A university group that studies planetary exploration needs a six-wheeled field rover with a robotic arm. It must drive across an outdoor sand yard, scoop samples with a trowel and tip them out, controlled by radio. Students also want to measure how hard the arm digs, and to bolt further instruments to the deck. The group owns a 16-line lidar that must look out over the deck. Wind-blown sand gets everywhere, and packs are charged and boards serviced on a workshop bench.

| Item | Target or limit |
|---|---|
| Volume | 5 a year |
| Price aim, without lidar | €30,000 each, tooling included |
| Mass ready to drive | goal 30 kg; limit 40 kg, for two people to lift |
| Footprint over the wheels, steered either way | at most 1100 × 1000 mm |
| Speed | at least 0.2 m/s |
| Slope in loose sand | 20° |
| Square step | 80 mm |
| Uneven ground | all six wheels bear with one front wheel 250 mm above the rest |
| Clearance under the body | at least 120 mm |
| Turning | on the spot |
| Arm reach from its shoulder joint | at least 800 mm |
| Hand load | 1.3 kg, briefly at full reach |
| Drive supply | 14.8 V, 60 W mean, at least 1 h |
| Emergency stop | one button cuts every drive; the loaded arm must not fall freely |
| Lidar | 103 mm diameter, 72 mm high, 0.83 kg, 12 V; one central 1/4-20 thread and two 4 mm holes 88.9 mm apart underneath |

---

**What the yard does to the rover**

I size for the 40 kg limit. The worst standing case puts half the weight, 200 N, on one wheel. On a 20° slope with a rolling resistance of 0.2, the rover needs 40 · 9.81 · (0.342 + 0.188) = 208 N. On 80 mm wheel radius that is 2.8 N m a wheel.

**1. Keeping six wheels on the ground**

Sprung axles load the raised wheel most, and 250 mm of travel makes them tall. I choose a rocker-bogie: a rocker on each side carries the front wheel, and a bogie behind it carries the other two.

- The rocker axis is 330 mm up, 335 mm behind the front wheel and 216 mm ahead of the bogie pivot. Each rocker swings about ±16° to the body, opposite to the other, which lifts one front wheel by at least 551 · sin 32° = 292 mm.
- The bogies swing ±45°, stopped by a pin in a slot.
- A bar across the deck makes the rockers move oppositely. A bevel differential would take up the middle of the body, where the boards go. The bar needs only two levers and two ball-ended links, which hold the body 11° nose up.

**2. Fitting the drives inside the width**

The middle legs stand 32 mm inboard of their wheels. A 94 mm gearmotor in that gap would widen the rover from 844 to about 970 mm and load the rocker axle more. The motors therefore lie almost wholly inside the wheel drums.

- Each gives 3 N m rated and 8 N m peak, against 2.8 needed. At 180°/s it drives 0.25 m/s.
- Two 25 × 37 × 7 bearings carry each wheel, so the gearbox shaft carries only torque. They sit 44 mm outboard of the wheel's middle. At 200 N the worse one sees 200 · 44/7 + 100 = 1360 N, about half its static rating. A 100 N side push at the ground adds 100 · 80/7 = 1140 N and uses most of the rest.
- The tyre is a ribbed PA12 sleeve, glued on. A rubber mould shared by thirty tyres a year would work against the price aim.

**3. Turning on the spot**

Skid steering would drag the wheels sideways through sand. Instead, the four corner wheels steer. Turning about the middle axle needs atan(408/212) = 63° in front, so the range is ±65°. Scrub at 200 N is about 0.7 · 200 · 0.03 = 4.2 N m, against 5 rated and 10 peak.

Each fork is 6 mm 5052-H32, which bends at a 9 mm inside radius where 6061-T6 tends to crack. The wheel load bends its leg by 200 · 73 = 14,600 N mm; a 44 × 6 section has 264 mm³, giving 55 MPa. A 100 N side push at the ground, 181 mm below the bend, adds 69, against a yield of 193.

**4. Legs without welding**

The legs are 25 × 1.5 mm 6061-T6 tube, bonded and screwed to turned ends that are pinned into milled fittings. Carbon tube would save little mass at a higher price. The weakest section is the ends' 18 mm spigot with its 12 mm bore, 460 mm³. In front, 200 N at 297 mm plus a 100 N push at the ground gives 92 N m; a 100 N side push adds 33 N m across it and 29 N m of twist. Together that is 220 MPa against a yield of 240. That is the leg's thinnest margin, too thin for assumed pushes and a notched shoulder. Before release the ends must lose their bore, for about 176 MPa, and the notch be worked out.

The rocker axle is a 42CrMo4 tube through both walls. With 200 N on a middle wheel, 163 mm beyond its flange, it sees 32,600/168 = 194 MPa. A 100 N side push at the ground, 330 mm below, doubles that to about 390, against a yield of about 700 for steel tempered to 30 HRC.

**5. An arm within the price**

A ready-made arm of this reach would take most of the budget. I build six joints from two actuator sizes, with bought motors, strain-wave gears and bearings.

| Joints | Rated / peak | Need |
|---|---|---|
| J1 to J3 | 22 / 35 N m | J2: 1.3 · 9.81 · 0.9 = 11.5 N m from the load, plus about 20 from the arm (estimate) |
| J4 to J6 | 3.6 / 7 N m | J4: 1.3 · 9.81 · 0.25 = 3.2 N m from the load, plus about 1.5 from the wrist (estimate), so beyond its rating in that pose |

- The large motor gives 0.145 N m/A · 1.5 A · 136 · 0.75 = 22 N m. Full reach is therefore for short moves only.
- J1 leans 11° with the body and 20° with the slope, so it needs about 31 · sin 31° = 16 N m.
- Each output cup has milled spokes with strain gauges, which report the digging torque. The cups are 7075-T6 because the spokes must flex under peak load.
- Moulded carbon links need moulds that five rovers cannot pay for, and printed nylon would creep and trap heat. I mill 6061-T6 halves with 1.5 mm walls and weld them. The shoulder's 0.04 m² sheds 8 W at about 20 K of warming.

**6. Holding the arm down**

On a 20° slope the foot sees about 40 N m (estimate). A 120 mm strip of the 3 mm deck alone would see 40,000/180 = 222 MPa, past its yield of 193. A 30 × 120 slotted profile therefore crosses the deck and is screwed into both top rails. Its free slots take the further instruments.

**7. Sand, service and supply**

- The body is a frame of 12 mm bars with 1.5 mm 5052-H32 panels and a 3 mm deck. Fixed panels are bedded in silicone. The front panel and battery hatch come off, so they have foam gaskets.
- The 14.8 V, 5.2 Ah drive pack holds 77 Wh. The ten motors draw 6 · 1.6 + 4 · 1 = 13.6 A at rated torque, behind a 30 A fuse.
- At full speed and rated torque the large joints need 17.8 V, so the arm has its own 22.2 V pack in a deck case.
- The stop button drops a two-pole contactor. It leaves the computer on and puts braking resistors across both drive supplies.
- Corner cables pass glands with one bore per cable, and are tied to the legs; the drive cable hangs in a loop at the steering. In the arm, flat cables and slip rings let J1 and J4 to J6 turn endlessly.
- The lidar stands on a printed mast with two locating pegs. A stereo camera watches the trowel from a 36° wedge on the front wall.

**Making five a year**

- Laser-cut sheet: panels, deck, levers, bar, forks, straps.
- Turned: wheel hubs, bearing housings, tube ends, actuator housings, cups, hand.
- Milled: suspension fittings, steering blocks, arm links. Link corners are rounded for a ball mill.
- Sawn stock: tubes, rails, profile.
- Printed PA12: tyres, mast, case, joint bands, trowel handle.
- Bought: gearmotors, gears, bearings, packs, drivers, computer, camera.

**Assembly and service**

1. Join the side and rear walls; add the floor with its boards, then the deck and profile.
2. Push the axle through, fit its flanges, slide on the rockers with their levers and links, and lock the collars.
3. Fit the bar and bolt the links under its ends, then add mast and case.
4. Plug in the harness; close the hatch, which carries the drive pack, and the front wall.
5. Build the arm from the hand inward, plugging each cable before its joint closes. Set it on its post and add the trowel.

For service, the hatch brings the pack out with it and the front panel opens the body. Each pack charges through its own capped socket.

**Check against the brief**

- Volume: met; no piece needs a die or mould.
- Price: not costed. Own actuators, printed tyres, sawn tube and welded links serve it.
- Mass: about 34 kg by estimate. Goal missed by 4 kg, and by more with the drive brakes named below; limit met if the brakes and the other changes named here add less than 6 kg, to be weighed with them. No single piece gives 4 kg back, so I ask the group: will it take the rover at 34 kg plus brakes?
- Footprint: met, about 980 × 844 mm of 1100 × 1000.
- Speed: met, 0.25 m/s against 0.2.
- Slope: torque met for short climbs, at 8 N m peak; for long ones 2.8 of 3 N m rests on an assumed rolling resistance, to be measured before release. Grip to be tested.
- Step: to be tested. The bogie pivot is 262 mm up, so hard driving can rear the bogie. The computer limits the rear drives to 4 N m; I expect steps of 100 mm and more to stall the rover. At 80 mm the edge is level with the axles; the grip this takes has to be worked out before that test.
- Uneven ground: met, about 290 mm against 250.
- Clearance: met, about 154 mm at the rear edge against 120.
- Turning: met, 63° needed of 65°.
- Reach: met, about 900 mm against 800.
- Hand load: to be tested. With 1.3 kg at the grip, J2 needs about 31 of its 35 N m peak by estimate.
- Supply: 14.8 V met; 77 Wh gives 77 minutes at 60 W, but the mean draw is to be tested, with the current that holds the drive brakes open.
- Stop: cutting the drives is met. The loaded arm should sink at about 20°/s; to be tested.
- Lidar: mount and supply met, but the arm's base hides about 25° of its view, ahead on the left. A somewhat taller mast would only face the shoulder instead. Can the students fill that gap by turning the rover on the spot? The mast must also lean 11° forward, since the deck tips the lidar's view up ahead.
- Sand: not shown to stay out. The case lid needs a gasket and the steering motors need covers, which the model lacks.
- Radio: the computer has one, with its antenna on the deck; range to be tested.
- Digging: scooping, tipping and the gauges' accuracy are to be tested.

A trade-off I accept: nylon tyres slip sooner on rock than rubber.

One I don't accept: there are no holding brakes, so after a stop on a firm 20° slope the rover creeps at an estimated 0.1 m/s and needs a chock, which someone would have to set in its path. Before release all six drives must get brakes that close when power is cut and together hold 40 kg on that slope; their mass comes on top of the 34 kg. The corner drive tubes have no room for them behind the motors. Tubes and forks 24 mm longer would make that room, but the trowel could then strike the left front fork and its cable gland when the elbow or wrist turns. A shorter drive, or another place for its brake, has still to be worked out; the model has no brakes yet.

design.py (build123d, millimetres) builds the pieces and their assembly, and ends with product, the parts list, where each made piece names the folder of its shop programs. Its other words: bodies: what moves as one, the first standing still; joins: how the copies of a body hold; joints: a tree, each at 0 in the pose drawn; stops: copies that meet at the end of a range; loops: pins that close a linkage; couples: gears, screws, belts and cables; rolls: how it runs on the floor; cables: drawn only; order: each copy with the way it comes from, and how far; show: about six seconds of the product at work; along: threaded on before the wire is fixed; digs: goes into the ground; yearly: how many are made in a year; spec: the ratings, loads, sizes and flows of such a product; drives: what moves each axis; tools: tool points with their payload; tolerances: datums, sizes and fits that matter, by piece. Part 1 of 5:

FILE: design.py
"""Six-wheeled rocker-bogie sampling rover with a six-axis arm, a lidar mast and a trowel."""
import math
from bisect import bisect
from collections import defaultdict, namedtuple
from itertools import accumulate

from build123d import *


# ================================================================ sizes
# x is forward and y is left. "At" in a name is a place along the piece's own axis.
EDGE = 0.4  # lead-in on shaft ends, bores and shoulders
SLIP = 0.04  # comes off a spigot that slides or is bonded in its seat
SEAT = 0.01  # comes off the bore that grips an outer ring with a shoulder on one side only
PITCHES = {2.5: 0.45, 3: 0.5, 4: 0.7, 5: 0.8, 6: 1, 12: 1.5, 16: 1.5, 20: 1.5}
CLEAR = {2.5: 2.9, 3: 3.4, 4: 4.5, 5: 5.5, 6: 6.6}
TAPPING_PILOT, TAPPING_CLEAR = 2.2, 3.2  # for thread-forming screws of 2.9
DOWEL_D, DOWEL_L, LONG_DOWEL_L, TUBE_DOWEL_D, TUBE_DOWEL_L = 4, 12, 30, 3, 10  # they set each wheel's camber and toe
Bearing = namedtuple("Bearing", "bore d width ring")  # ring: outside of the inner ring
HUB_BEARING = Bearing(25, 37, 7, 28.8)  # 6805-2RS
PIVOT_BEARING = Bearing(12.7, 28.575, 7.94, 18.5)  # R8-2RS
ROTOR_BEARING = Bearing(12, 21, 5, 14.9)  # 6801-2Z
PIVOT_D = PIVOT_BEARING.bore - 0.03  # axle and pins slide into their bearings, with room for their plating
# Every screw that goes into metal is set with medium threadlocker

# Suspension
ROCKER_Z, BODY_PITCH = 330, 11  # the links' length sets the body nose up
FRONT_X, MIDDLE_X, REAR_X = 335, -73, -445
ROCKER_Y, MIDDLE_Y = 212, 360
FRONT_LEG, BACK_LEG, TAIL_LEG, MIDDLE_LEG = -7, 197.5, 177.5, -38  # angles in side view
FRONT_TUBE, SHORT_TUBE, TAIL_TUBE = 210, 110, 100
TUBE_D, TUBE_WALL, TUBE_SCREW_AT = 25, 1.5, 12
SOCKET_D, SOCKET_DEPTH, COLLAR_L, PLUG_L, PLUG_BORE = 18, 15, 20, 24, 12  # each stub: a spigot in the fitting, a collar, and a plug in the tube
CROSS_PIN_D, CROSS_PIN_L, CROSS_PIN_AT = 4, 26, SOCKET_DEPTH / 2  # clocks each stub and takes its leg's twist
TIE_W, TIE_T, TIE_AT, TIE_LOOP = 4.8, 1.2, 45, (16, 10)  # cable tie near each corner; the loop's diameter and offset
HUB_D, HUB_T, HUB_FACE, LUG_W, HUB_RECESS_D = 70, 34, 38, 26, 40
HUB_TOP, HUB_TOP_W, HUB_TOP_SCREW, HUB_BLEND = 46, 44, (38, 13), 9  # the rocker hub's lug for its lever
KNEE_T, BRACKET_T, BRACKET_LUG = 28, 26, 30
SPACER_L, SPACER_D, PIVOT_RELIEF = 14, 18, 24  # a spacer between bearings is faced to match its housing's shoulder
PIVOT_HALF = SPACER_L / 2 + PIVOT_BEARING.width
BOGIE_Y = ROCKER_Y + KNEE_T / 2 + SPACER_L + PIVOT_HALF
BOGIE_SWING, STOP_R, STOP_ANGLE, STOP_PIN_D, STOP_PIN_L, STOP_PLAY = 45, 25, 250, 8, 50, 0.2
STOP_PIN_HOLE = 8.03  # the hardened pin is held by retaining compound
PIN_HEAD_D, PIN_HEAD_T, PIN_CAP_D, PIN_CAP_T = 26, 5, 20, 4
CLAMP_D, CLAMP_L, CLAMP_NOSE, CLAMP_SCREW_R = 29, 12, 2, 10.3
AXLE_BORE, STUB_L, AXLE_LEAD, AXLE_FLAT = 8, 50.8, (0.3, 2), (0.3, 5)  # depth and length of lead-ins and set screw flats
FLANGE_D, FLANGE_T, FLANGE_BOSS_D, FLANGE_BOSS_AT, FLANGE_PCD, FLANGE_SET_AT = 50, 7, 26, 19, 38, 13

# Differential
PLATE_T = 5
LEVER_TIP_D, LEVER_ROOT_D, LEVER_SCREW_R, LEVER_SCREWS = 22, 66, 25, (145, 215)
BAR_X, BAR_Y, BAR_ROOT_D, BAR_TIP_D, BAR_HUB_D, BAR_PCD, BAR_LIP = -146, 167, 48, 18, 46, 38, 1.5
BALL_D, BALL_L, EYE_D, EYE_T, EYE_SHANK_D, EYE_L, ROD_GRIP = 11, 14, 18, 6, 9, 27, 12
ROCKER_SWING, BUMPER_D, BUMPER_L = 16, 14, 12  # one front wheel can stand about 300 over the others

# Wheel and drive; along the axle, outward from the wheel's middle
WHEEL_D, WHEEL_W = 160, 120
TYRE_T, RIBS, RIB_ROOT, RIB_TIP = 2, 36, 6, 4
TYRE_GLUE = 0.5  # room in the tyre for elastic polyurethane glue, since the warm nylon grows more than the drum
TYRE_LANDS, TYRE_LAND_W = 6, 3  # they centre the tyre on the drum while the glue sets
DRUM_D, DRUM_WALL = 150, 1.5
DISC_D, DISC_T, DISC_LIP, SPOKES, SPOKE_W, WINDOW_R0, WINDOW_R1, WINDOW_CORNER = 152, 6, 3, 6, 18, 20, 67, 6
BOSS_D, BOSS_L, PILOT_L, HUB_PCD, HUB_FLANGE_T = 28.5, 3, 2, 16.5, 2
MOTOR_D, CAN_D, CAP_D, GEARBOX_L, CAN_L, CAP_L = 36, 35, 37, 54, 44, 17
DRIVE_MOTOR_L, MOTOR_PILOT_D, MOTOR_PCD = 94, 22, 28
SHAFT_D, SHAFT_L, KEY_W, KEY_TOP, KEY_L = 8, 20, 3, 5.2, 11
CASE_D, CASE_PCD, MOTOR_PLATE_T, MOTOR_PLATE_RIM, SPIGOT_L, LIP_T, LIP_BORE = 54, 44, 4, 1.5, 4.5, 2, 34
DRIVE_TUBE_D, DRIVE_TUBE_WAIST, DRIVE_TUBE_BORE, DRIVE_TUBE_LAND = 50, 42, 38, 16
FORK_AT, FORK_TOP, FORK_T, FORK_BEND_R, FORK_HEAD_D = -70, 196, 6, 9, 44  # the upright leg
BEARINGS_END = WHEEL_W / 2 - DISC_T - BOSS_L
BEARINGS_AT = BEARINGS_END - 2 * HUB_BEARING.width
MOTOR_AT = BEARINGS_AT - SPIGOT_L - MOTOR_PLATE_T
MIDDLE_TUBE_AT = BOGIE_Y + BRACKET_T / 2 - MIDDLE_Y

# Steering; heights over the floor
BLOCK_Z, BLOCK_H, BLOCK_W, BLOCK_END, BLOCK_CORNER = 226, 30, 58, 34, 12
STEER_COLLAR_D, BLOCK_BOSS_L, COLLAR_GAP, STEER_RANGE = 44, 12, 1, 65
CLEVIS_END, CLEVIS_W, CLEVIS_HEAD, CLEVIS_SCREW_Y, CLEVIS_SCREW_Z, CLEVIS_CORNER = 50, 32, 15, 10, 237, 3
NECK_D, ENCODER_PLAY, ENCODER_SET_Z, LEAD_SLOT_W, LEAD_SLOT_DEPTH, CLEVIS_DOWEL_Z = 14, 0.3, 247, 5, 11, 249
STEER_BEARINGS_Z = BLOCK_Z - BLOCK_BOSS_L
SLEEVE_Z, SLEEVE_BORE, SLEEVE_SCREW_Z = STEER_BEARINGS_Z + HUB_BEARING.width, 29.5, 230.5
ENCODER_Z = SLEEVE_Z + SPACER_L + HUB_BEARING.width
ENCODER_H = BLOCK_Z + BLOCK_H - SPIGOT_L - ENCODER_PLAY - ENCODER_Z
STEER_MOTOR_Z = BLOCK_Z + BLOCK_H + MOTOR_PLATE_T

# Body; from the rocker axis, square to the deck
BODY_REAR, BODY_FRONT, BODY_W, BODY_BOTTOM, DECK_Z, DECK_REAR = -245, 168, 340, -130, 120, -315
PANEL_T, DECK_T, HATCH_T, RAIL, PANEL_CORNER = 1.5, 3, 3, 12, 2
BODY_X = (BODY_REAR + BODY_FRONT) / 2
RAIL_L, RAIL_Y = BODY_FRONT - BODY_REAR - 2 * PANEL_T, BODY_W / 2 - PANEL_T - RAIL / 2
RAIL_ZS = (BODY_BOTTOM + PANEL_T + RAIL / 2, DECK_Z - DECK_T - RAIL / 2)
WALL_Z, WALL_H = sum(RAIL_ZS) / 2, RAIL_ZS[1] - RAIL_ZS[0] + RAIL
POST_X = RAIL_L / 2 - RAIL / 2
SIDE_SCREWS, DECK_SCREWS, FLOOR_SCREWS = (-180, -90, 0, 90, 180), (-155, -10, 196), (-196, -65, 65, 196)
POST_SIDE_SCREWS, POST_END_SCREWS = (-72, 72), (-96, -48, 0, 48, 96)
CROSS_RAIL_L, CROSS_WALL_SCREWS, CROSS_DECK_SCREWS = 2 * RAIL_Y - RAIL - 0.5, (-120, -40, 40, 120), (-100, 0, 100)
# Deck, floor, side and rear panels are bedded on the rails in silicone sealant, which also closes the frame's joints
GASKET_T, SHIM_T, SHIM_D = 1.5, 1, 8  # foam under front panel and hatch, squeezed by a third down to a shim on each screw
FRONT_GLAND, BOGIE_GLAND = (94, 55), (-60, -62)
GLAND_BORE, GLAND_INSERT_AT, GLAND_INSERT_L = 13, 15, 10  # a rubber insert grips each cable in a bore of its own
Lead = namedtuple("Lead", "d x y")  # a cable and its place in an insert
DRIVE_LEAD, STEER_LEAD, ENCODER_LEAD, MIDDLE_LEAD = Lead(5, -2.7, 0), Lead(4, 0, 4), Lead(3, 0, -4.2), Lead(5, 2.7, 0)
SUPPLY_LEAD, ANTENNA_LEAD, ARM_LEADS = Lead(6, -2, 0), Lead(3, 3.8, 0), (Lead(3.8, -1.7, 0), Lead(2.6, 2.3, 0))
CORNER_LEADS = (DRIVE_LEAD, STEER_LEAD, ENCODER_LEAD)
FLANGE_L = ROCKER_Y - PIVOT_HALF - BODY_W / 2
BAR_Z = DECK_Z + FLANGE_L - PLATE_T
LINK_Y, LINK_Z = ROCKER_Y - HUB_T / 2 - PLATE_T - BALL_L / 2, BAR_Z - BALL_L / 2  # inboard of the lever, and under the bar
LINK_L, LINK_SPLAY = math.hypot(BAR_X, LINK_Y - BAR_Y), math.degrees(math.atan2(LINK_Y - BAR_Y, -BAR_X))

# Deck fittings
BEAM_X, BEAM_L, BEAM_H, BEAM_SLOTS = 42, 340, 30, 4  # slotted profile 30 x 120, slot 8
SLOT = ((4.1, 0), (4.1, 2.2), (8.25, 2.2), (8.25, 4.8), (4.4, 9))  # half width, depth
BEAM_CELL = ((4.5, 12.8), (4.5, 9.3), (8.8, 5))
BEAM_CORE_D, BEAM_BOLT_X, BEAM_ACCESS = 6.8, 1.5 * BEAM_H, 9
ARM_Y, ARM_PLATE_L, ARM_PLATE_W = 140, 110, 70
POST_W, POST_L, POST_CORNER, POST_BORE, POST_SCREWS, POST_CROSS_AT, POST_CROSS_ANGLES = 40, 46, 6, 16, 26, (10, 36), (90, 180)
MAST_X, MAST_H, MAST_W, MAST_WALL, MAST_FOOT, MAST_FOOT_T, MAST_SCREWS = -86, 145, 32, 4, (56, 124), 10, (36, 108)
MAST_TOP_D, MAST_TOP_T, MAST_RIB, MAST_RIB_T = 100, 6, 28, 5
LIDAR_D, LIDAR_BASE, LIDAR_WINDOW, LIDAR_H, LIDAR_PEGS, LIDAR_PEG_D = 103, 19, 33, 72, 88.9, 4
BOX_X, BOX_Y, BOX_FOOT, BOX_TOP, BOX_H, BOX_WALL, BOX_CORNER = -255, -62, (112, 202), (128, 216), 102, 2.5, 9
BOX_RIM, LID_T, LID_INSET, LID_SCREW_INSET, BOX_SOCKET = 9, 2, 6, 11.5, (34, 45)
BOX_RIBS, BOX_RIB_W, BOX_RIB_T = (26, 62), 3, 1
LID_NOTCH = (20, 8.5, 6)  # for a finger, at the far end
CAMERA, CAMERA_Z, CAMERA_SCREWS, LENS_BASE, CAMERA_PLUG_HOLE = (112, 36, 36), 95, 40, 75, 14
CAMERA_TILT, WEDGE_W, WEDGE_H, WEDGE_TOP, WEDGE_SCREW, WEDGE_GRIP, WEDGE_COLLAR_D = 36, 70, 14, 19, (29, 3), 3, 17
BUSH_HOLE, BUSH_BORE, BUSH_D, BUSH_T, BUSH_L = 9, 5, 22, 3, 3  # the bore is its cable's size
ARM_BUSH, LIDAR_BUSH = (BEAM_X, 50), (-42, 20)
STOP_BUTTON, STOP_HOLE = (-214, 82), 22.3
ANTENNA_AT, ANTENNA_D, ANTENNA_H = (-280, 110), 30, 40
FUSE_BOX, FUSE_BOX_AT = (62, 80, 56), (-305, -109, -18)  # it hangs plumb under the deck's overhang; the middle of its back
HANGER_T, HANGER_R, HANGER_FOOT, HANGER_H, HANGER_AT, HANGER_SCREWS = 2.5, 3, 30, 100, (-128, -24), 80

# Inside the body and the case
Pack = namedtuple("Pack", "width length height")
DRIVE_PACK, ARM_PACK = Pack(48, 140, 40), Pack(62, 165, 56)
STRAP_W, STRAP_FOOT, STRAP_R, STRAP_PITCH, STRAP_PLAY, PACK_STOP_D, PACK_STOP_L = 20, 18, 1.5, 96, 0.5, 14, 28
CARRIER_AT, COMPUTER_AT, CONTACTOR_AT, INTERFACE_AT = (12, -55), (25, 105), (-85, 90), (-152, 100)
ARM_RESISTOR_AT, DRIVE_RESISTOR_AT = (-38, 118), (-38, 64)
HATCH_AT, HATCH, HATCH_OPENING, HATCH_SCREWS = (20, -54), (208, 128), (176, 96), (192, 112)  # the drive pack comes out on it
BOARD_T, STANDOFF_L, STANDOFF_D, CLINCH_HOLE = 1.6, 8, 4.2, 5.4
CARRIER, CARRIER_SCREW_XS, CARRIER_SCREW_YS = (270, 170), (-125, -25, 25, 125), (-80, -15, 80)
MOTOR_PLUG_Y, DRIVER_PLUG_Y, SIGNAL_PLUG, POWER_PLUG_X, POLE_PITCH = 78, 63, (8, -12), 128, 7.2
PLUGS = {"12 V": (-POWER_PLUG_X, -53), "battery": (-POWER_PLUG_X, -28), "bus": (-POWER_PLUG_X, 0), "coil": (-POWER_PLUG_X, 24),
         "stop": (-POWER_PLUG_X, 48), "brakes": (-POWER_PLUG_X, 66),
         "5 V": (POWER_PLUG_X, -53), "computer": (POWER_PLUG_X, 28)}
DRIVER, DRIVER_PITCH, DRIVER_Y, DRIVER_SCREWS, DRIVER_LIFT = (42, 48), 50, 25, (34, 40), 12
COMPUTER, COMPUTER_SCREWS, DATA_SOCKETS, POWER_INLET, HEADER_Y = (85, 56), (58, 49), (53.5, 18), (-21, -29), 24.5
CONTACTOR, INTERFACE, RESISTOR, FUSE_HOLDER, FUSE_PITCH, EAR = (50, 36, 42), (58, 58, 24), (16, 28, 15), (32, 16, 15), 38, 12
SWITCH_AT, SWITCH_CUT, METER_AT, METER_CUT, METER_DEPTH, REAR_GLAND = (-70, 60), (37, 21), (10, 60), (45, 26), 20, (-20, 26)
SWITCH_TABS = (20, 11)
PACK_LEAD, CHARGE_AT, CHARGE_D = (-260, -154.5), (110, 26), 12
XT60, XT60_NOSE, XT60_FLANGE, XT60_SCREWS, XT60_SEAT_H = (15.6, 8.2, 16), (13.4, 6, 7), (34, 16, 2.5), 25, 47  # XT60 plug and XT60E-M panel socket
PACK_GUARD_T = 1.5

# Arm
BASE_L, SHOULDER_L, UPPER_L, FORE_L, FORE_OFFSET, WRIST_SPAN, WRIST_BEND = 156.75, 118.75, 410, 207.3, 9.8, 74.1, 60
WRIST_L = WRIST_SPAN / 2 / math.cos(math.radians(WRIST_BEND / 2))
POSE = (-35, 129, 31, 77, 209, -127)  # J1 to J6, from the arm stretched upright
SHOULDER_RANGE, ELBOW_RANGE = 130, 160
J4_TURN = -90  # in its neck, so that the forearm's flat cable runs untwisted
SHELL, NECK_WALL, NECK_PLAY, NECK_AT, NECK_END, RADIAL_AT, HEAD_SINK = 1.5, 2.7, 0.04, 0.5, 10.5, 5.5, 0.25
ROOM_CORNER, ROOM_FLOOR, ROOM_BLEND, ROOM_END, ROOM_TAPER = 5, 13.5, 20, 7, 8  # inside a link, rounded for an 8 mm ball mill
DOME, DOME_CORNER = ((0, 11), (40.3, 13.2), (39.4, 41), (8, 42), (0, 42)), 19  # radius and z of the room in a barrel
NECK_SEAT, NECK_LEDGE, LEDGE_T = 11, 1.5, 2  # each actuator stops on a ledge in its neck
BAND_T, BAND_RISE, BAND_LIP, BAND_PLAY, BAND_GAP, BAND_GRIP, BAND_BEVEL, BAND_TONGUE_R = 1.5, 3, 1.2, 0.5, 1, 0.6, (0.8, 4), 12
BARREL_R, BARREL_Z0, BARREL_MID, BARREL_Z1, BARREL_CLEAR = 42, 5, 15, 44, 46.5
BASE_FOOT_D, BASE_D, BASE_FLARE, BASE_SOCKET, BASE_FLOOR = 68, 82, 45, 41, 5  # socket 41 x 41 x 46 for a 40 mm post
BASE_WALL, BASE_BELT, SOCKET_WALL, SOCKET_CORNER, BASE_ACCESS = 2, 94, 3.5, 5.5, 10.5  # thick up to the belt
BASE_SEAMS, SEAM_W, SEAM_DEPTH = ((13, 0), (76, 28)), 1.6, 0.3  # height and slope of each
PORT_AT, PORT_D, PORT_PITCH, PORT_FACE_D, PORT_SINK, PORT_TURN = 80, 16, 1, 23, 1.7, -60
PORT_SEAM_R, PORT_SEAM_AT, FOOT_SEAM_W, FOOT_SEAM_H = 38, (48, 99), 38, 45  # in side view: round the connector panel, and an arch at the foot
CONTROLLER, CONTROLLER_FOOT, CONTROLLER_SCREWS = (1.6, 60, 50), (14, 40), 24
WRIST_D, WRIST_R, HAND_D, HAND_L, HAND_WALL, TOOL_PLATE_T = 65, 37, 76, 108, 1.8, 9
HAND_ROWS = ((64, 26), (66.5, 45), (72.5, 73))  # diameter, place
TOOL_SCREWS, TOOL_SPACER_D, TOOL_SPACER_L, KNOB_D, KNOB_L = 44, 12, 23, 22, 12
TOOL_RECESS, TOOL_PIN_AT, TOOL_PIN_L = (54, 5), -31, 40  # the pin lets the trowel on one way only
THUMB_L, THUMB_THREAD, THUMB_WAIST, INSERT_D, INSERT_L = 34, 10, 3.8, 6, 6  # a waisted screw stays in the handle's insert
HANDLE = ((-40, 16), (-36, 26), (-22, 29), (20, 28), (55, 23), (72, 22), (82, 30), (90, 22), (95, 14))  # x, diameter
HANDLE_FLAT, SHANK_D, SHANK_AT, SHANK_L = 12, 8, 45, 150
BLADE_AT, BLADE_L, BLADE_DEPTH, BLADE_TIP_D, BLADE_R, BLADE_T = 161, 121, 28, 46, 35, 1  # from the seam with its heel
HEEL_HOLE = 4  # centres the blank on the spinning mandrel; the shank covers it
# Rows of the sculpted links: x, half width, z0, widest line, z1, fullness below and above
BARREL = (BARREL_R, BARREL_Z0, BARREL_MID, BARREL_Z1, 4, 3.5)
SHOULDER_ROWS = ((NECK_END, 41, -41, 0, 41, 2, 2), (26, 41, -40, 0, 41, 2, 2), (42, 40, -29, 5, 41, 2, 2.2), (58, 38, -5, 13, 41, 2.3, 2.5),
                 (74, 39, 7, 17, 41, 3, 2.9), (90, 40, 9, 17, 42.5, 3.4, 3.2), (SHOULDER_L, *BARREL))
UPPER_ROWS = ((0, *BARREL), (45, 39, 8, 18, 43, 3.4, 3.3), (110, 34, 7, 21, 42, 2.7, 2.9), (170, 32, 4, 21, 40, 2.5, 2.7))  # to its middle
UPPER_ROWS += tuple((UPPER_L - x, *shape) for x, *shape in UPPER_ROWS[::-1])
FORE_ROWS = ((0, *BARREL), (32, 40, 9, 17, 42.5, 3.4, 3.3), (85, 32, 7, 19, 38, 2.6, 2.6), (125, 29, -5, 15, 38, 2.2, 2.2),
             (168, 31, -20, 10, 41, 2, 2), (FORE_L - NECK_END, WRIST_D / 2, FORE_OFFSET - WRIST_D / 2, FORE_OFFSET, FORE_OFFSET + WRIST_D / 2, 2, 2))

# Arm actuators; z runs from the band's middle toward the output
Actuator = namedtuple("Actuator", "name d back_d pcd gear_d flex_d ring_d output_pcd stator_d stator_l rotor_d board_d screws radial "
                                  "ratio rated peak speed spokes spoke_w dowel_d dowel_at")
# Large: 0.145 N m/A x 136 x 0.75 gives 22 N m at 1.5 A (8 W in 3.6 ohm) and 35 N m at 2.4 A; rated torque at full speed takes 17.8 V.
# Small: 0.06 N m/A x 110 x 0.7 gives 3.6 N m at 0.8 A (2.6 W in 4 ohm) and 7 N m at 1.5 A.
# The heat leaves through housing and neck into the link: 8 W warm the shoulder's 0.04 m2 by 20 K.
LARGE = Actuator("Large", 74.5, 60, 55, 62, 43, 44, 30, 50, 14, 29.4, 62, 6, (45, 90, 135, 225, 270, 315), 136, 22, 35, 36, 12, 1.7, 4, 30)
SMALL = Actuator("Small", 58, 48, 43, 49, 30, 32, 26, 38, 11, 23.4, 50, 4, (45, 135, 225, 315), 110, 3.6, 7, 48, 8, 1, 3, 0)
BOARD_AT, BELL_AT, HOUSING_AT, REAR_BEARING_AT, STATOR_END, FRONT_BEARING_AT = -35, -31, -27, -30, -10, -10
GEAR_AT, SPLINE_END, RING_AT, GEAR_END, CUP_FLOOR, RING_END, CUP_END = -3, 3, 9, 14, 15, 17.5, 21
ROTOR_SHAFT_AT, ROTOR_SHAFT_D, ROTOR_SHAFT_BORE, BEARING_LIP_D, CUP_GAP = -32, 14.5, 9, 18, 1
SEAL_H, SEAL_W = 1.5, 2
# The front rotor bearing slides in its seat; a wave spring presses both bearings against the end bell with 57 N, more than the gear's 41 N of thrust
FLOAT_PLAY, WAVE_SPRING, WAVE_FITTED, WAVE_FREE, WAVES = 0.02, (17.5, 20.8, 0.4), 1, 1.6, 3
# Two dowels take the torque from circular spline to housing, and two from output bearing to cup: 150 MPa of shear at 35 N m.
# Spigots centre the gear, so the dowels are diamond pins, which bear only along the circle
GEAR_DOWEL_D, GEAR_DOWEL_L, GEAR_DOWEL_SHANK, GEAR_DOWEL_ANGLE, DIAMOND_PLAY, DIAMOND_PRESS = 3, 8, 3.5, 30, 0.03, 0.02
# The cup's floor is milled to spokes, which the torque bends; gauges on the flanks of two opposite ones read it.
# Peak torque gives 830 microstrain in the large cup and 770 in the small one: about 1.1 V, or 1300 counts, on the output board
HUB_RIM, SPOKE_ROOT_R, GAUGE_RING_W, GAUGE_L, GAUGE_H, GAUGE_T = 1, 1.75, 1.6, 2, 4.5, 0.2
OUTPUT_BOARD_D, OUTPUT_BOARD_FLAT, OUTPUT_BOARD_PCD, BOARD_SPACER_D, BOARD_SPACER_L = 52, 10, 27, 5, 3.5
FLAT_SOCKET, JOINT_PLUG, GAUGE_PADS = (5.3, 25.2, 1.9), (-16.5, 1), (0, -22)
RING_PADS, OUTPUT_PADS_X, RING_PAD_PITCH, RING_PAD_HOLE = (0, 14), -10, 9.6, 1.6
LEAD_HOLE, BELL_SCREWS = 4, (30, 130, 270)
# The small end bell's rim is milled away under its board's tracks and vias; the lands between carry and cool the board
BELL_RELIEFS, BELL_RELIEF_W, BELL_RELIEF_DEPTH = ((-70, 0), (50, 55), (158, 242)), 8, 1
CABLE_TUBE_D, CABLE_TUBE_BORE, TUBE_HEAD_D, TUBE_FLANGE_D, TUBE_BUSH_L = 8, 5.6, 14.5, 16, 5
CODE_AT, CODE_DISC_D, CODE_RING_D, CODE_RING_BORE, CODE_RING_T = -33.4, 25, 14, 7.2, 1.1
SLIP_RING_D, SLIP_RING_AT, SLIP_RING_L, SLIP_STUB_D, SLIP_STUB_L, LEAD_TUBE_D, LEAD_TUBE_AT = 12.5, 5, 20, 4, 4, 5, -37.2

# ================================================================ drawing helpers
Turned = namedtuple("Turned", "outside bore")
Holes = namedtuple("Holes", "places d depth thread sink ream", defaults=(0, 0, False))
FLIP = Rot(180, 0, 0)


def polar(r, angle):
    return Vector(r * math.cos(math.radians(angle)), r * math.sin(math.radians(angle)))


def steps(start, *lengths, hole=False):
    """An outline of (diameter, z) through lengths (diameter, end), its outer corners broken."""
    way, points = -1 if hole else 1, []
    for k, (d, end) in enumerate(lengths):
        drops = [way * (d - lengths[j][0]) if 0 <= j < len(lengths) else math.inf for j in (k - 1, k + 1)]
        a, b = (max(0, min(EDGE, drop / 5, (end - start) / 3)) for drop in drops)
        points += [(d - 2 * way * a, start)] * bool(a) + [(d, start + a), (d, end - b)] + [(d - 2 * way * b, end)] * bool(b)
        start = end
    return points


def bore(start, *lengths):
    return steps(start, *lengths, hole=True)


def half_section(shape):
    """The face that is revolved about Z; without a bore it reaches the axis."""
    inside = shape.bore or [(0, shape.outside[0][1]), (0, shape.outside[-1][1])]
    return Face(Wire.make_polygon([(d / 2, 0, z) for d, z in (*shape.outside, *inside[::-1])]))


def sleeve(d, hole, start, end):
    return Turned(steps(start, (d, end)), hole and bore(start, (hole, end)))


def ring_of(pcd, count, z=0.0, first=45):
    return [Pos(polar(pcd / 2, first + 360 * k / count)) * Pos(0, 0, z) for k in range(count)]


def grid_of(dx, dy, z=0.0):
    return [Pos(x, y, z) for x in (-dx / 2, dx / 2) for y in (-dy / 2, dy / 2)]


def radial(r, z, angles):
    """Places on a cylinder, each with its z pointing outward."""
    return [Rot(0, 0, a) * Pos(r, 0, z) * Rot(0, 90, 0) for a in angles]


def lifted(places, z):
    return [place * Pos(0, 0, z) for place in places]


def turned_over(places):
    return [place * FLIP for place in places]


def clear(places, size, depth, sunk=False):
    return Holes(places, CLEAR[size], depth, sink=2.24 * size * sunk)


def tapped(places, size, depth, through=False):
    """A blind hole is drilled three pitches past its thread."""
    return Holes(places, size, depth + (0 if through else 3 * PITCHES[size]), thread=depth)


def reamed(places, d, depth):
    return Holes(places, d, depth, ream=True)


def drill(*patterns):
    """Cuts the patterns into the part that is being built; each hole runs down its place's z."""
    for p in patterns:
        core = p.d - PITCHES[p.d] if 0 < p.thread < p.depth else p.d
        mouth = [(p.sink, 1), (p.sink, 0), (p.d, (p.d - p.sink) / 2)] if p.sink else [(p.d, 1)]
        thread = [(p.d, -p.thread), (core, -p.thread)] * (core < p.d)
        cutter = Solid.revolve(half_section(Turned([*mouth, *thread, (core, -p.depth)], [(0, 1), (0, -p.depth - 0.3 * core)])), 360, Axis.Z)
        with Locations(*p.places):
            add(cutter, mode=Mode.SUBTRACT)


def turned_part(shape, *patterns):
    with BuildPart() as part:
        revolve(half_section(shape), Axis.Z)
        drill(*patterns)
    return part.part


def lobed(radius, *lobes):
    """A disc with lugs; a lug is its corners, anticlockwise, joined to the disc by tangents."""
    touch = lambda p, way: polar(radius, math.degrees(math.atan2(p.Y, p.X) + way * math.acos(radius / p.length)))
    with BuildSketch() as sketch:
        Circle(radius)
        for corners in lobes:
            Polygon((0, 0), touch(corners[0], -1), *corners, touch(corners[-1], 1), align=None)
    return sketch.sketch


def teardrop(root_d, tip_d, length):
    """Two circles on the x axis and their tangents."""
    lean = math.degrees(math.acos((root_d - tip_d) / 2 / length))
    tip = Vector(length, 0)
    with BuildSketch() as sketch:
        with BuildLine():
            ThreePointArc(polar(root_d / 2, lean), (-root_d / 2, 0), polar(root_d / 2, -lean))
            ThreePointArc(tip + polar(tip_d / 2, -lean), tip + (tip_d / 2, 0), tip + polar(tip_d / 2, lean))
            for a in (lean, -lean):
                Line(polar(root_d / 2, a), tip + polar(tip_d / 2, a))
        make_face()
    return sketch.sketch


def pierced(outline, *holes):
    """A flat outline less round holes, given as (diameter, places)."""
    with BuildSketch() as sketch:
        add(outline)
        for d, places in holes:
            with Locations(*places):
                Circle(d / 2, mode=Mode.SUBTRACT)
    return sketch.sketch


def panel(x0, x1, y0, y1, corner=PANEL_CORNER):
    with BuildSketch() as sketch:
        with Locations(((x0 + x1) / 2, (y0 + y1) / 2)):
            RectangleRounded(x1 - x0, y1 - y0, corner)
    return sketch.sketch


def centred(size, corner=PANEL_CORNER, less=0.0):
    return panel(less - size[0] / 2, size[0] / 2 - less, less - size[1] / 2, size[1] / 2 - less, corner)


def plate_part(outline, thickness, *patterns):
    with BuildPart() as part:
        extrude(outline, thickness, dir=(0, 0, 1))
        drill(*patterns)
    return part.part


# ================================================================ wheel and drive
HUB_SCREWS = dict(pcd=HUB_PCD, count=3, first=60)
HUB_DOWELS = [Pos(polar(HUB_PCD / 2, a)) for a in (-120, 120)]
TUBE_DOWELS = ring_of(CASE_PCD, 2, first=0)
DISC_AT, DRUM_END = WHEEL_W / 2 - DISC_T, WHEEL_W / 2 - DISC_LIP
DISC_PILOT_D = DRUM_D - 2 * DRUM_WALL - 0.4
DISC = Turned(steps(BEARINGS_END, (BOSS_D, DISC_AT), (DISC_PILOT_D, DRUM_END), (DISC_D, WHEEL_W / 2)),
              [(HUB_BEARING.bore + SLIP, BEARINGS_END), (HUB_BEARING.bore + SLIP, BEARINGS_END + PILOT_L), (0, BEARINGS_END + PILOT_L),
               (0, WHEEL_W / 2)])
DISC_HOLES = clear(ring_of(z=WHEEL_W / 2, **HUB_SCREWS), 4, DISC_T + 1)
# Hub and spindle start at the bearings' motor side, and stop short so that the screws clamp the inner rings.
HUB_END = 2 * HUB_BEARING.width + PILOT_L - 0.2
WHEEL_HUB = Turned(steps(-HUB_FLANGE_T, (BOSS_D, 0), (HUB_BEARING.bore, HUB_END)), bore(-HUB_FLANGE_T, (SHAFT_D, HUB_END)))
SPINDLE_AT, SPINDLE_END = -ENCODER_H - 2, HUB_END + SPACER_L
SPINDLE = Turned(steps(SPINDLE_AT, (NECK_D, -HUB_FLANGE_T), (BOSS_D, 0), (HUB_BEARING.bore, SPINDLE_END)), bore(SPINDLE_AT, (SHAFT_D, SPINDLE_END)))
HUB_HOLES, SPINDLE_HOLES = (tapped(ring_of(z=end, **HUB_SCREWS), 4, 12) for end in (HUB_END, SPINDLE_END))
KEYWAY_TOP = KEY_TOP + 0.2
MOTOR_PLATE = Turned(steps(-MOTOR_PLATE_RIM, (CASE_D, MOTOR_PLATE_T), (HUB_BEARING.d - SLIP, MOTOR_PLATE_T + SPIGOT_L)),
                     bore(-MOTOR_PLATE_RIM, (DRIVE_TUBE_D + SLIP, 0), (MOTOR_PILOT_D, MOTOR_PLATE_T), (LIP_BORE, MOTOR_PLATE_T + SPIGOT_L)))
MOTOR_SCREWS = ring_of(MOTOR_PCD, 4, MOTOR_PLATE_T, 0)
MOTOR_PLATE_HOLES = (clear(MOTOR_SCREWS, 3, MOTOR_PLATE_T), clear(ring_of(CASE_PCD, 4, MOTOR_PLATE_T), 3, MOTOR_PLATE_T))
NOSE_L = SPIGOT_L + 2 * HUB_BEARING.width + LIP_T
NOSE = Turned(steps(0, (CASE_D, NOSE_L)), bore(0, (HUB_BEARING.d, NOSE_L - LIP_T), (LIP_BORE, NOSE_L)))
NOSE_HOLES = clear(ring_of(CASE_PCD, 4, NOSE_L), 3, NOSE_L, sunk=True)


def tyre_outline():
    root = DRUM_D / 2 + TYRE_T
    with BuildSketch() as sketch:
        Circle(root)
        with PolarLocations(0, RIBS):
            foot = root - TYRE_T / 4
            tip = math.sqrt((WHEEL_D / 2) ** 2 - (RIB_TIP / 2) ** 2)
            Polygon((foot, -RIB_ROOT / 2), (tip, -RIB_TIP / 2), (tip, RIB_TIP / 2), (foot, RIB_ROOT / 2), align=None)
        Circle(DRUM_D / 2 + TYRE_GLUE, mode=Mode.SUBTRACT)
        with PolarLocations(DRUM_D / 2 + TYRE_GLUE, TYRE_LANDS):
            Rectangle(2 * TYRE_GLUE, TYRE_LAND_W)
    return sketch.sketch


def make_tyre():
    return plate_part(tyre_outline(), WHEEL_W - DISC_LIP)


def make_tube(d, wall, length, *patterns):
    with BuildPart() as part:
        with BuildSketch():
            Circle(d / 2)
            Circle(d / 2 - wall, mode=Mode.SUBTRACT)
        extrude(amount=length)
        drill(*patterns)
    return part.part


def make_drum():
    return make_tube(DRUM_D, DRUM_WALL, WHEEL_W - DISC_LIP)


def disc_windows():
    with BuildSketch() as sketch:
        Circle(WINDOW_R1)
        Circle(WINDOW_R0 / 2, mode=Mode.SUBTRACT)
        with PolarLocations(WINDOW_R1 / 2, SPOKES):
            Rectangle(WINDOW_R1 + 2, SPOKE_W, mode=Mode.SUBTRACT)
        fillet(sketch.vertices(), WINDOW_CORNER)
    return sketch.sketch


def make_spoke_disc():
    with BuildPart() as part:
        revolve(half_section(DISC), Axis.Z)
        extrude(disc_windows(), WHEEL_W, dir=(0, 0, 1), mode=Mode.SUBTRACT)
        drill(DISC_HOLES)
    return part.part


def keyed_part(shape, *patterns):
    with BuildPart() as part:
        revolve(half_section(shape), Axis.Z)
        Box(KEYWAY_TOP, KEY_W, 3 * SPINDLE_END, align=(Align.MIN, Align.CENTER, Align.CENTER), mode=Mode.SUBTRACT)
        drill(*patterns)
    return part.part


def make_wheel_hub():
    return keyed_part(WHEEL_HUB, HUB_HOLES)


def make_motor_plate():
    return turned_part(MOTOR_PLATE, *MOTOR_PLATE_HOLES)


def make_bearing_nose():
    return turned_part(NOSE, NOSE_HOLES)


def drive_tube(start):
    """Outline and holes of the tube round a drive motor, from the leg at start to the motor's face."""
    length, land = MOTOR_AT - start, DRIVE_TUBE_LAND
    outside = [(DRIVE_TUBE_D - 2 * EDGE, 0), (DRIVE_TUBE_D, EDGE), (DRIVE_TUBE_D, land), (DRIVE_TUBE_WAIST, land), (DRIVE_TUBE_WAIST, length - land),
               (DRIVE_TUBE_D, length - land), (DRIVE_TUBE_D, length - EDGE), (DRIVE_TUBE_D - 2 * EDGE, length)]
    return (Turned(outside, bore(0, (DRIVE_TUBE_BORE, length))), tapped(ring_of(CASE_PCD, 4, length) + turned_over(ring_of(CASE_PCD, 4)), 3, 10.5),
            reamed(turned_over(TUBE_DOWELS), TUBE_DOWEL_D, TUBE_DOWEL_L / 2 + 1))


def make_corner_tube():
    return turned_part(*drive_tube(FORK_AT))


def make_middle_tube():
    return turned_part(*drive_tube(MIDDLE_TUBE_AT))


# ================================================================ steering
FORK_RISE = FORK_TOP - WHEEL_D / 2
FORK_STRAIGHT = FORK_RISE - FORK_T - FORK_BEND_R
FORK_REACH = -FORK_AT - FORK_BEND_R
FORK_LEG_HOLES = (tapped([Pos(0, 0, FORK_T)], 12, FORK_T, through=True), clear(ring_of(CASE_PCD, 4, FORK_T), 3, FORK_T),
                  reamed(lifted(TUBE_DOWELS, FORK_T), TUBE_DOWEL_D, FORK_T))
STEER_COLLAR_L = STEER_BEARINGS_Z - FORK_TOP
STEER_COLLAR = Turned(steps(0, (STEER_COLLAR_D, STEER_COLLAR_L - COLLAR_GAP), (BOSS_D, STEER_COLLAR_L)),
                      bore(0, (SHAFT_D, STEER_COLLAR_L - PILOT_L), (HUB_BEARING.bore + SLIP, STEER_COLLAR_L)))
STEER_COLLAR_HOLES = (clear(turned_over(ring_of(**HUB_SCREWS)), 4, STEER_COLLAR_L), reamed(turned_over(HUB_DOWELS), DOWEL_D, STEER_COLLAR_L))
SPINDLE_DOWELS = reamed(lifted(HUB_DOWELS, SPINDLE_END), DOWEL_D, LONG_DOWEL_L - FORK_T - STEER_COLLAR_L + PILOT_L + 1)
STEER_SPACER = sleeve(BOSS_D, HUB_BEARING.bore + 0.2, 0, SPACER_L)
# The block is bored straight through. A sleeve, bonded and screwed in, is the shoulder that takes the wheel's load
BLOCK_BORE = Turned([(0, -BLOCK_BOSS_L), (0, BLOCK_H)], bore(-BLOCK_BOSS_L, (HUB_BEARING.d - SEAT, BLOCK_H)))
SLEEVE = Turned(steps(0, (HUB_BEARING.d - SEAT - SLIP, SPACER_L)), bore(0, (LIP_BORE, 1), (SLEEVE_BORE, SPACER_L - 1), (LIP_BORE, SPACER_L)))
SLEEVE_HOLE = tapped(radial(HUB_BEARING.d / 2, SLEEVE_SCREW_Z - SLEEVE_Z, [180]), 3, (HUB_BEARING.d - SLEEVE_BORE) / 2 + 0.5, through=True)
BLOCK_WALL = (BLOCK_W - HUB_BEARING.d) / 2
SLEEVE_SCREW = radial(BLOCK_W / 2, SLEEVE_SCREW_Z - BLOCK_Z, [180])
BLOCK_TOP_HOLES = tapped(ring_of(CASE_PCD, 4, BLOCK_H), 3, 7.5)
CLEVIS_SCREWS, CLEVIS_DOWELS = ([Pos(BLOCK_END, y, z - BLOCK_Z) * Rot(0, 90, 0) for y in (-CLEVIS_SCREW_Y, CLEVIS_SCREW_Y)]
                                for z in (CLEVIS_SCREW_Z, CLEVIS_DOWEL_Z))
BLOCK_END_HOLES = (tapped(CLEVIS_SCREWS, 5, 10.5), reamed(CLEVIS_DOWELS, DOWEL_D, DOWEL_L / 2 + 1),
                   tapped(radial(BLOCK_W / 2, ENCODER_SET_Z - BLOCK_Z, [180]), 3, BLOCK_WALL + 0.5, through=True),
                   clear(SLEEVE_SCREW, 3, BLOCK_WALL + 0.5))


def fork_leg():
    with BuildSketch() as sketch:
        Circle(CASE_D / 2 + 1)
        Rectangle(FORK_HEAD_D, FORK_STRAIGHT, align=(Align.CENTER, Align.MIN))
    return sketch.sketch


def fork_head():
    """About the steering axis; the bend lies toward -y."""
    with BuildSketch() as sketch:
        Circle(FORK_HEAD_D / 2)
        Rectangle(FORK_HEAD_D, FORK_REACH, align=(Align.CENTER, Align.MAX))
    return sketch.sketch


FORK_HEAD = Pos(0, FORK_RISE, FORK_T - FORK_AT) * Rot(90, 0, 0)
FORK_HEAD_HOLES = (clear([FORK_HEAD * p for p in ring_of(z=FORK_T, **HUB_SCREWS)], 4, FORK_T),
                   reamed([FORK_HEAD * p for p in lifted(HUB_DOWELS, FORK_T)], DOWEL_D, FORK_T))


def make_fork():
    with BuildPart() as part:
        extrude(fork_leg(), FORK_T)
        bend = Axis((0, FORK_STRAIGHT, FORK_T + FORK_BEND_R), (1, 0, 0))
        revolve(part.faces().sort_by(Axis.Y)[-1], bend, 90)
        extrude(FORK_HEAD * fork_head(), FORK_T)
        drill(*FORK_LEG_HOLES, *FORK_HEAD_HOLES)
    return part.part


def make_steering_collar():
    return turned_part(STEER_COLLAR, *STEER_COLLAR_HOLES)


def make_steering_spindle():
    return keyed_part(SPINDLE, SPINDLE_HOLES, SPINDLE_DOWELS)


def make_steering_spacer():
    return turned_part(STEER_SPACER)


def make_steering_sleeve():
    return turned_part(SLEEVE, SLEEVE_HOLE)


def block_outline():
    return panel(-BLOCK_W / 2, BLOCK_END, -BLOCK_W / 2, BLOCK_W / 2, BLOCK_CORNER)


def make_steering_block():
    with BuildPart() as part:
        extrude(block_outline(), BLOCK_H)
        Cylinder(STEER_COLLAR_D / 2, BLOCK_BOSS_L, align=(Align.CENTER, Align.CENTER, Align.MAX))
        revolve(half_section(BLOCK_BORE), Axis.Z, mode=Mode.SUBTRACT)
        with Locations((0, 0, BLOCK_H)):  # the encoder's lead goes down with it in this slot
            Box(BLOCK_END, LEAD_SLOT_W, LEAD_SLOT_DEPTH, align=(Align.MIN, Align.CENTER, Align.MAX), mode=Mode.SUBTRACT)
        drill(BLOCK_TOP_HOLES, *BLOCK_END_HOLES)
    return part.part


# ================================================================ legs; fittings lie in side view, x forward and y up
def leg_reach(tube):
    """From a hub's centre to the face of the fitting at the leg's other end."""
    return HUB_FACE + 2 * COLLAR_L + tube


def socket_at(point, angle):
    return Pos(point) * Rot(0, 0, angle) * Rot(0, 90, 0)


def sockets(thickness, *places, depth=SOCKET_DEPTH + 2):
    """Seats for the tube ends, and the holes of their cross pins."""
    pins = [place * radial(thickness / 2, -CROSS_PIN_AT, [0])[0] for place in places]
    return Holes(list(places), SOCKET_D, depth, sink=SOCKET_D + 2 * EDGE, ream=True), Holes(pins, CROSS_PIN_D, thickness)


def lug(angle):
    return [polar(HUB_FACE, angle) + polar(way * LUG_W / 2, angle + 90) for way in (-1, 1)]


ROCKER_AT = Vector(0, ROCKER_Z)
BOGIE_AT = ROCKER_AT + polar(leg_reach(SHORT_TUBE) + HUB_FACE, BACK_LEG)
FRONT_END = ROCKER_AT + polar(leg_reach(FRONT_TUBE), FRONT_LEG)
TAIL_END = BOGIE_AT + polar(leg_reach(TAIL_TUBE), TAIL_LEG)
MIDDLE_END = BOGIE_AT + polar(leg_reach(SHORT_TUBE), MIDDLE_LEG) - Vector(MIDDLE_X, WHEEL_D / 2)
Fitting = namedtuple("Fitting", "outline thickness holes sockets")
PIVOT_SEATS = Turned([(0, -HUB_T / 2), (0, HUB_T / 2)], bore(-HUB_T / 2, (HUB_RECESS_D, -PIVOT_HALF), (PIVOT_BEARING.d - SEAT, -SPACER_L / 2),
                     (PIVOT_RELIEF, SPACER_L / 2), (PIVOT_BEARING.d - SEAT, PIVOT_HALF), (HUB_RECESS_D, HUB_T / 2)))
LEVER_HOLES = [Pos(polar(LEVER_SCREW_R, a)) for a in LEVER_SCREWS] + [Pos(HUB_TOP_SCREW[0], way * HUB_TOP_SCREW[1]) for way in (-1, 1)]
LEVER_TURN = Rot(0, 0, 90 + BODY_PITCH)
TUBE_END = Turned(steps(-SOCKET_DEPTH, (SOCKET_D - SLIP, 0), (TUBE_D, COLLAR_L), (TUBE_D - 2 * TUBE_WALL - 0.2, COLLAR_L + PLUG_L)),
                  bore(-SOCKET_DEPTH, (PLUG_BORE, COLLAR_L + PLUG_L)))
TUBE_END_HOLES = (tapped(radial(TUBE_D / 2 - TUBE_WALL, COLLAR_L + TUBE_SCREW_AT, [0]), 4, 6, through=True),
                  Holes(radial(SOCKET_D / 2, -CROSS_PIN_AT, [0]), CROSS_PIN_D, SOCKET_D))
SPACER = sleeve(SPACER_D, PIVOT_BEARING.bore + 0.3, 0, SPACER_L)
PIN_L = 2 * PIVOT_HALF + SPACER_L + KNEE_T - 2
BOGIE_PIN = Turned(steps(-PIN_L, (PIVOT_D, 0), (SPACER_D, CLAMP_NOSE), (PIN_HEAD_D, CLAMP_NOSE + PIN_HEAD_T)), None)
PIN_CAP = sleeve(PIN_CAP_D, CLEAR[6], 0, PIN_CAP_T)
BOGIE_PIN_HOLE = tapped([Pos(0, 0, -PIN_L) * FLIP], 6, 17)
AXLE_L = 2 * round(ROCKER_Y + PIVOT_HALF + CLAMP_L)
AXLE_FLATS = [AXLE_L / 2 + way * (BODY_W / 2 + FLANGE_SET_AT) for way in (-1, 1)]
AXLE_FLANGE = Turned(steps(0, (FLANGE_D, FLANGE_T), (FLANGE_BOSS_D, FLANGE_BOSS_AT), (SPACER_D, FLANGE_L)),
                     bore(0, (PIVOT_BEARING.bore, FLANGE_L)))
FLANGE_SCREWS = ring_of(FLANGE_PCD, 3, first=60)
AXLE_FLANGE_HOLES = (clear(lifted(FLANGE_SCREWS, FLANGE_T), 4, FLANGE_T), tapped(radial(FLANGE_BOSS_D / 2, FLANGE_SET_AT, [0]), 4, 8, through=True))


def hub_sockets(thickness, *angles):
    return sockets(thickness, *[socket_at(polar(HUB_FACE, a), a) for a in angles])

def rocker_hub():
    holes = clear([LEVER_TURN * p * Pos(0, 0, HUB_T / 2) for p in LEVER_HOLES], 4, HUB_T)
    with BuildSketch() as sketch:
        add([lobed(HUB_D / 2, lug(FRONT_LEG), lug(BACK_LEG)), LEVER_TURN * panel(0, HUB_TOP, -HUB_TOP_W / 2, HUB_TOP_W / 2, 6)])
        roots = [(LEVER_TURN * Pos(math.sqrt(HUB_D ** 2 - HUB_TOP_W ** 2) / 2, way * HUB_TOP_W / 2)).position for way in (-1, 1)]
        fillet([sketch.vertices().sort_by_distance(root)[0] for root in roots], HUB_BLEND)
    return Fitting(sketch.sketch, HUB_T, (holes,), hub_sockets(HUB_T, FRONT_LEG, BACK_LEG))


def bogie_hub():
    stop = Holes([Pos(polar(STOP_R, STOP_ANGLE)) * Pos(0, 0, HUB_T / 2)], STOP_PIN_HOLE, HUB_T, ream=True)
    return Fitting(lobed(HUB_D / 2, lug(TAIL_LEG), lug(MIDDLE_LEG)), HUB_T, (stop,), hub_sockets(HUB_T, TAIL_LEG, MIDDLE_LEG))


def knee():
    pivot = Holes([Pos(0, 0, KNEE_T / 2)], PIVOT_BEARING.bore, KNEE_T, sink=PIVOT_BEARING.bore + 2 * EDGE, ream=True)
    lightening = Holes([Pos(polar(22, a)) * Pos(0, 0, KNEE_T / 2) for a in (90, 155)], 16, KNEE_T)
    return Fitting(lobed(HUB_D / 2, lug(BACK_LEG - 180)), KNEE_T, (pivot, lightening), hub_sockets(KNEE_T, BACK_LEG - 180))


def stop_slot():
    """The bogie's pin meets the ends of this slot."""
    half = BOGIE_SWING - math.degrees(STOP_PLAY / STOP_R)
    with BuildSketch() as sketch:
        with BuildLine():
            arc = CenterArc((0, 0), STOP_R, STOP_ANGLE - half, 2 * half)
        SlotArc(arc, STOP_PIN_D + 2 * STOP_PLAY)
    return sketch.sketch


def middle_bracket():
    across = polar(LUG_W / 2 + 1, MIDDLE_LEG + 90)
    corners = [MIDDLE_END + across + polar(BRACKET_LUG, MIDDLE_LEG), MIDDLE_END + across, MIDDLE_END - across]
    holes = (clear(ring_of(CASE_PCD, 4, BRACKET_T / 2), 3, BRACKET_T), tapped([Pos(0, 0, BRACKET_T / 2)], 12, BRACKET_T, through=True),
             reamed(lifted(TUBE_DOWELS, BRACKET_T / 2), TUBE_DOWEL_D, BRACKET_T))
    return Fitting(lobed(CASE_D / 2 + 1, corners), BRACKET_T, holes, sockets(BRACKET_T, socket_at(MIDDLE_END, MIDDLE_LEG + 180)))


def clevis(reach, height, slope):
    """Joins a steering block to its leg; x runs from the steering axis toward the leg, y is the height over the block's underside."""
    face, across = Vector(reach, height - BLOCK_Z), polar(CLEVIS_HEAD, slope + 90)
    top = face + across
    with BuildSketch() as sketch:
        Polygon((BLOCK_END, 0), (CLEVIS_END, 0), (CLEVIS_END, CLEVIS_DOWEL_Z - BLOCK_Z + 1), face - across, top, (BLOCK_END, top.Y), align=None)
        fillet(sketch.vertices().group_by(Axis.Y)[-1], CLEVIS_CORNER)
    through = CLEVIS_END - BLOCK_END
    screws = clear([Rot(-90, 0, 0) * p for p in lifted(CLEVIS_SCREWS, through)], 5, through)
    dowels = reamed([Rot(-90, 0, 0) * p for p in turned_over(CLEVIS_DOWELS)], DOWEL_D, DOWEL_L / 2 + 1)
    return Fitting(sketch.sketch, CLEVIS_W, (), (*sockets(CLEVIS_W, socket_at(face, slope), depth=through + 5), screws, dowels))


def front_clevis():
    return clevis(FRONT_X - FRONT_END.X, FRONT_END.Y, -FRONT_LEG)


def rear_clevis():
    return clevis(TAIL_END.X - REAR_X, TAIL_END.Y, TAIL_LEG - 180)


def fitting_part(fitting, seats=None, slot=None):
    with BuildPart() as part:
        extrude(fitting.outline, fitting.thickness / 2, both=True)
        if seats:
            revolve(half_section(seats), Axis.Z, mode=Mode.SUBTRACT)
        if slot:
            extrude(slot, fitting.thickness, both=True, mode=Mode.SUBTRACT)
        drill(*fitting.holes, *fitting.sockets)
    return part.part


def make_rocker_hub():
    return fitting_part(rocker_hub(), PIVOT_SEATS)


def make_bogie_hub():
    return fitting_part(bogie_hub(), PIVOT_SEATS)


def make_knee():
    return fitting_part(knee(), slot=stop_slot())


def make_middle_bracket():
    return fitting_part(middle_bracket())


def make_front_clevis():
    return fitting_part(front_clevis())


def make_rear_clevis():
    return fitting_part(rear_clevis())


def leg_tube_holes(length):
    return clear([p for z in (TUBE_SCREW_AT, length - TUBE_SCREW_AT) for p in radial(TUBE_D / 2, z, [0])], 4, 3)


def make_leg_tube(length):
    return make_tube(TUBE_D, TUBE_WALL, length, leg_tube_holes(length))


def make_tube_end():
    return turned_part(TUBE_END, *TUBE_END_HOLES)


def make_pivot_spacer():
    return turned_part(SPACER)


def make_bogie_pin():
    return turned_part(BOGIE_PIN, BOGIE_PIN_HOLE)


def make_pin_cap():
    return turned_part(PIN_CAP)


def pivot_tube(length):
    tip, lead = PIVOT_D - 2 * AXLE_LEAD[0], AXLE_LEAD[1]
    return Turned([(tip, 0), (PIVOT_D, lead), (PIVOT_D, length - lead), (tip, length)], [(AXLE_BORE, 0), (AXLE_BORE, length)])


def pivot_tube_part(length, flats):
    with BuildPart() as part:
        revolve(half_section(pivot_tube(length)), Axis.Z)
        with Locations(*[(PIVOT_D / 2, 0, z) for z in flats]):
            Box(2 * AXLE_FLAT[0], PIVOT_D, AXLE_FLAT[1], mode=Mode.SUBTRACT)
    return part.part


def make_rocker_axle():
    return pivot_tube_part(AXLE_L, AXLE_FLATS)


def make_axle_flange():
    return turned_part(AXLE_FLANGE, *AXLE_FLANGE_HOLES)


# ================================================================ differential
BAR_BEARINGS_L = 2 * PIVOT_BEARING.width
BAR_HUB_L = BAR_BEARINGS_L + BAR_LIP
STUB_AT = FLANGE_L + BAR_BEARINGS_L + CLAMP_L - STUB_L
STUB_FLATS = [FLANGE_SET_AT - STUB_AT]
BAR_HUB = Turned(steps(0, (BAR_HUB_D, BAR_HUB_L)), bore(0, (PIVOT_BEARING.d - SEAT, BAR_BEARINGS_L), (PIVOT_RELIEF, BAR_HUB_L)))
BAR_HUB_HOLES = clear(ring_of(BAR_PCD, 4, BAR_HUB_L), 3, BAR_HUB_L)
BAR_HOLES = (tapped(ring_of(BAR_PCD, 4, PLATE_T), 3, PLATE_T, True), Holes([Pos(x, 0, PLATE_T) for x in (-BAR_Y, BAR_Y)], 5.1, PLATE_T))
# Two bushes on the left top rail's screws end the swing; a third on the lever meets them
BUMPER = sleeve(BUMPER_D, CLEAR[4], 0, BUMPER_L)
BUMPERS = [Vector(BODY_X + x, RAIL_ZS[1]) for x in SIDE_SCREWS[2:4]]


def lever_stop():
    """The third bush's place on the lever, whose x is the body's z."""
    rear, front = (at.rotate(Axis.Z, way * ROCKER_SWING - 90) for at, way in zip(BUMPERS, (-1, 1)))
    half = (front - rear) / 2
    return Pos(rear + half + half.normalized().rotate(Axis.Z, -90) * math.sqrt(BUMPER_D ** 2 - half.length ** 2))


LEVER_TAPS = (tapped(lifted([*LEVER_HOLES, lever_stop()], PLATE_T), 4, PLATE_T, True), tapped([Pos(LINK_Z, 0, PLATE_T)], 5, PLATE_T, True))


def lever_outline():
    return pierced(teardrop(LEVER_ROOT_D, LEVER_TIP_D, LINK_Z), (PIVOT_RELIEF, [Pos()]))


def make_rocker_lever():
    return plate_part(lever_outline(), PLATE_T, *LEVER_TAPS)


def bar_outline():
    with BuildSketch() as sketch:
        with PolarLocations(0, 2):
            add(teardrop(BAR_ROOT_D, BAR_TIP_D, BAR_Y))
    return pierced(sketch.sketch, (PIVOT_RELIEF, [Pos()]))


def make_differential_bar():
    return plate_part(bar_outline(), PLATE_T, *BAR_HOLES)


def make_bar_hub():
    return turned_part(BAR_HUB, BAR_HUB_HOLES)


def make_bar_stub():
    return pivot_tube_part(STUB_L, STUB_FLATS)


def make_stop_bush():
    return turned_part(BUMPER)


# ================================================================ body; panels lie in the body's own x and y, or x and height
def across_bar(xs, size, turn):
    return tapped([Pos(x, 0, 0) * Rot(turn, 0, 0) * Pos(0, 0, RAIL / 2) for x in xs], size, RAIL, through=True)


BEAM_BOLTS = [Pos(BEAM_X + x, y) for x in (-BEAM_BOLT_X, BEAM_BOLT_X) for y in (-RAIL_Y, RAIL_Y)]
TOP_RAIL_HOLES = (across_bar(SIDE_SCREWS, 4, 90), across_bar(DECK_SCREWS, 4, 0),
                  across_bar([p.position.X - BODY_X for p in BEAM_BOLTS[::2]], 5, 0))
BOTTOM_RAIL_HOLES = (across_bar(SIDE_SCREWS, 4, 90), across_bar(FLOOR_SCREWS, 4, 0))
POST_HOLES = (across_bar(POST_SIDE_SCREWS, 4, 90), across_bar(POST_END_SCREWS, 4, 0))
CROSS_RAIL_HOLES = (across_bar(CROSS_WALL_SCREWS, 4, 90), across_bar(CROSS_DECK_SCREWS, 4, 0))
CORNER_POST_L = WALL_H - 2 * RAIL
SIDE_HOLES = [Pos(BODY_X + x, z) for x in SIDE_SCREWS for z in RAIL_ZS] + [Pos(BODY_X + x, WALL_Z + z) for x in (-POST_X, POST_X)
                                                                           for z in POST_SIDE_SCREWS]
END_POST_HOLES = [Pos(y, WALL_Z + z) for y in (-RAIL_Y, RAIL_Y) for z in POST_END_SCREWS]
END_RAIL_HOLES = [Pos(y, z) for y in CROSS_WALL_SCREWS for z in RAIL_ZS]
END_HOLES = END_POST_HOLES + END_RAIL_HOLES
CROSS_HOLES = [Pos(BODY_X + x, y) for x in (-POST_X, POST_X) for y in CROSS_DECK_SCREWS]
DECK_HOLES = [Pos(BODY_X + x, y) for x in DECK_SCREWS for y in (-RAIL_Y, RAIL_Y)]
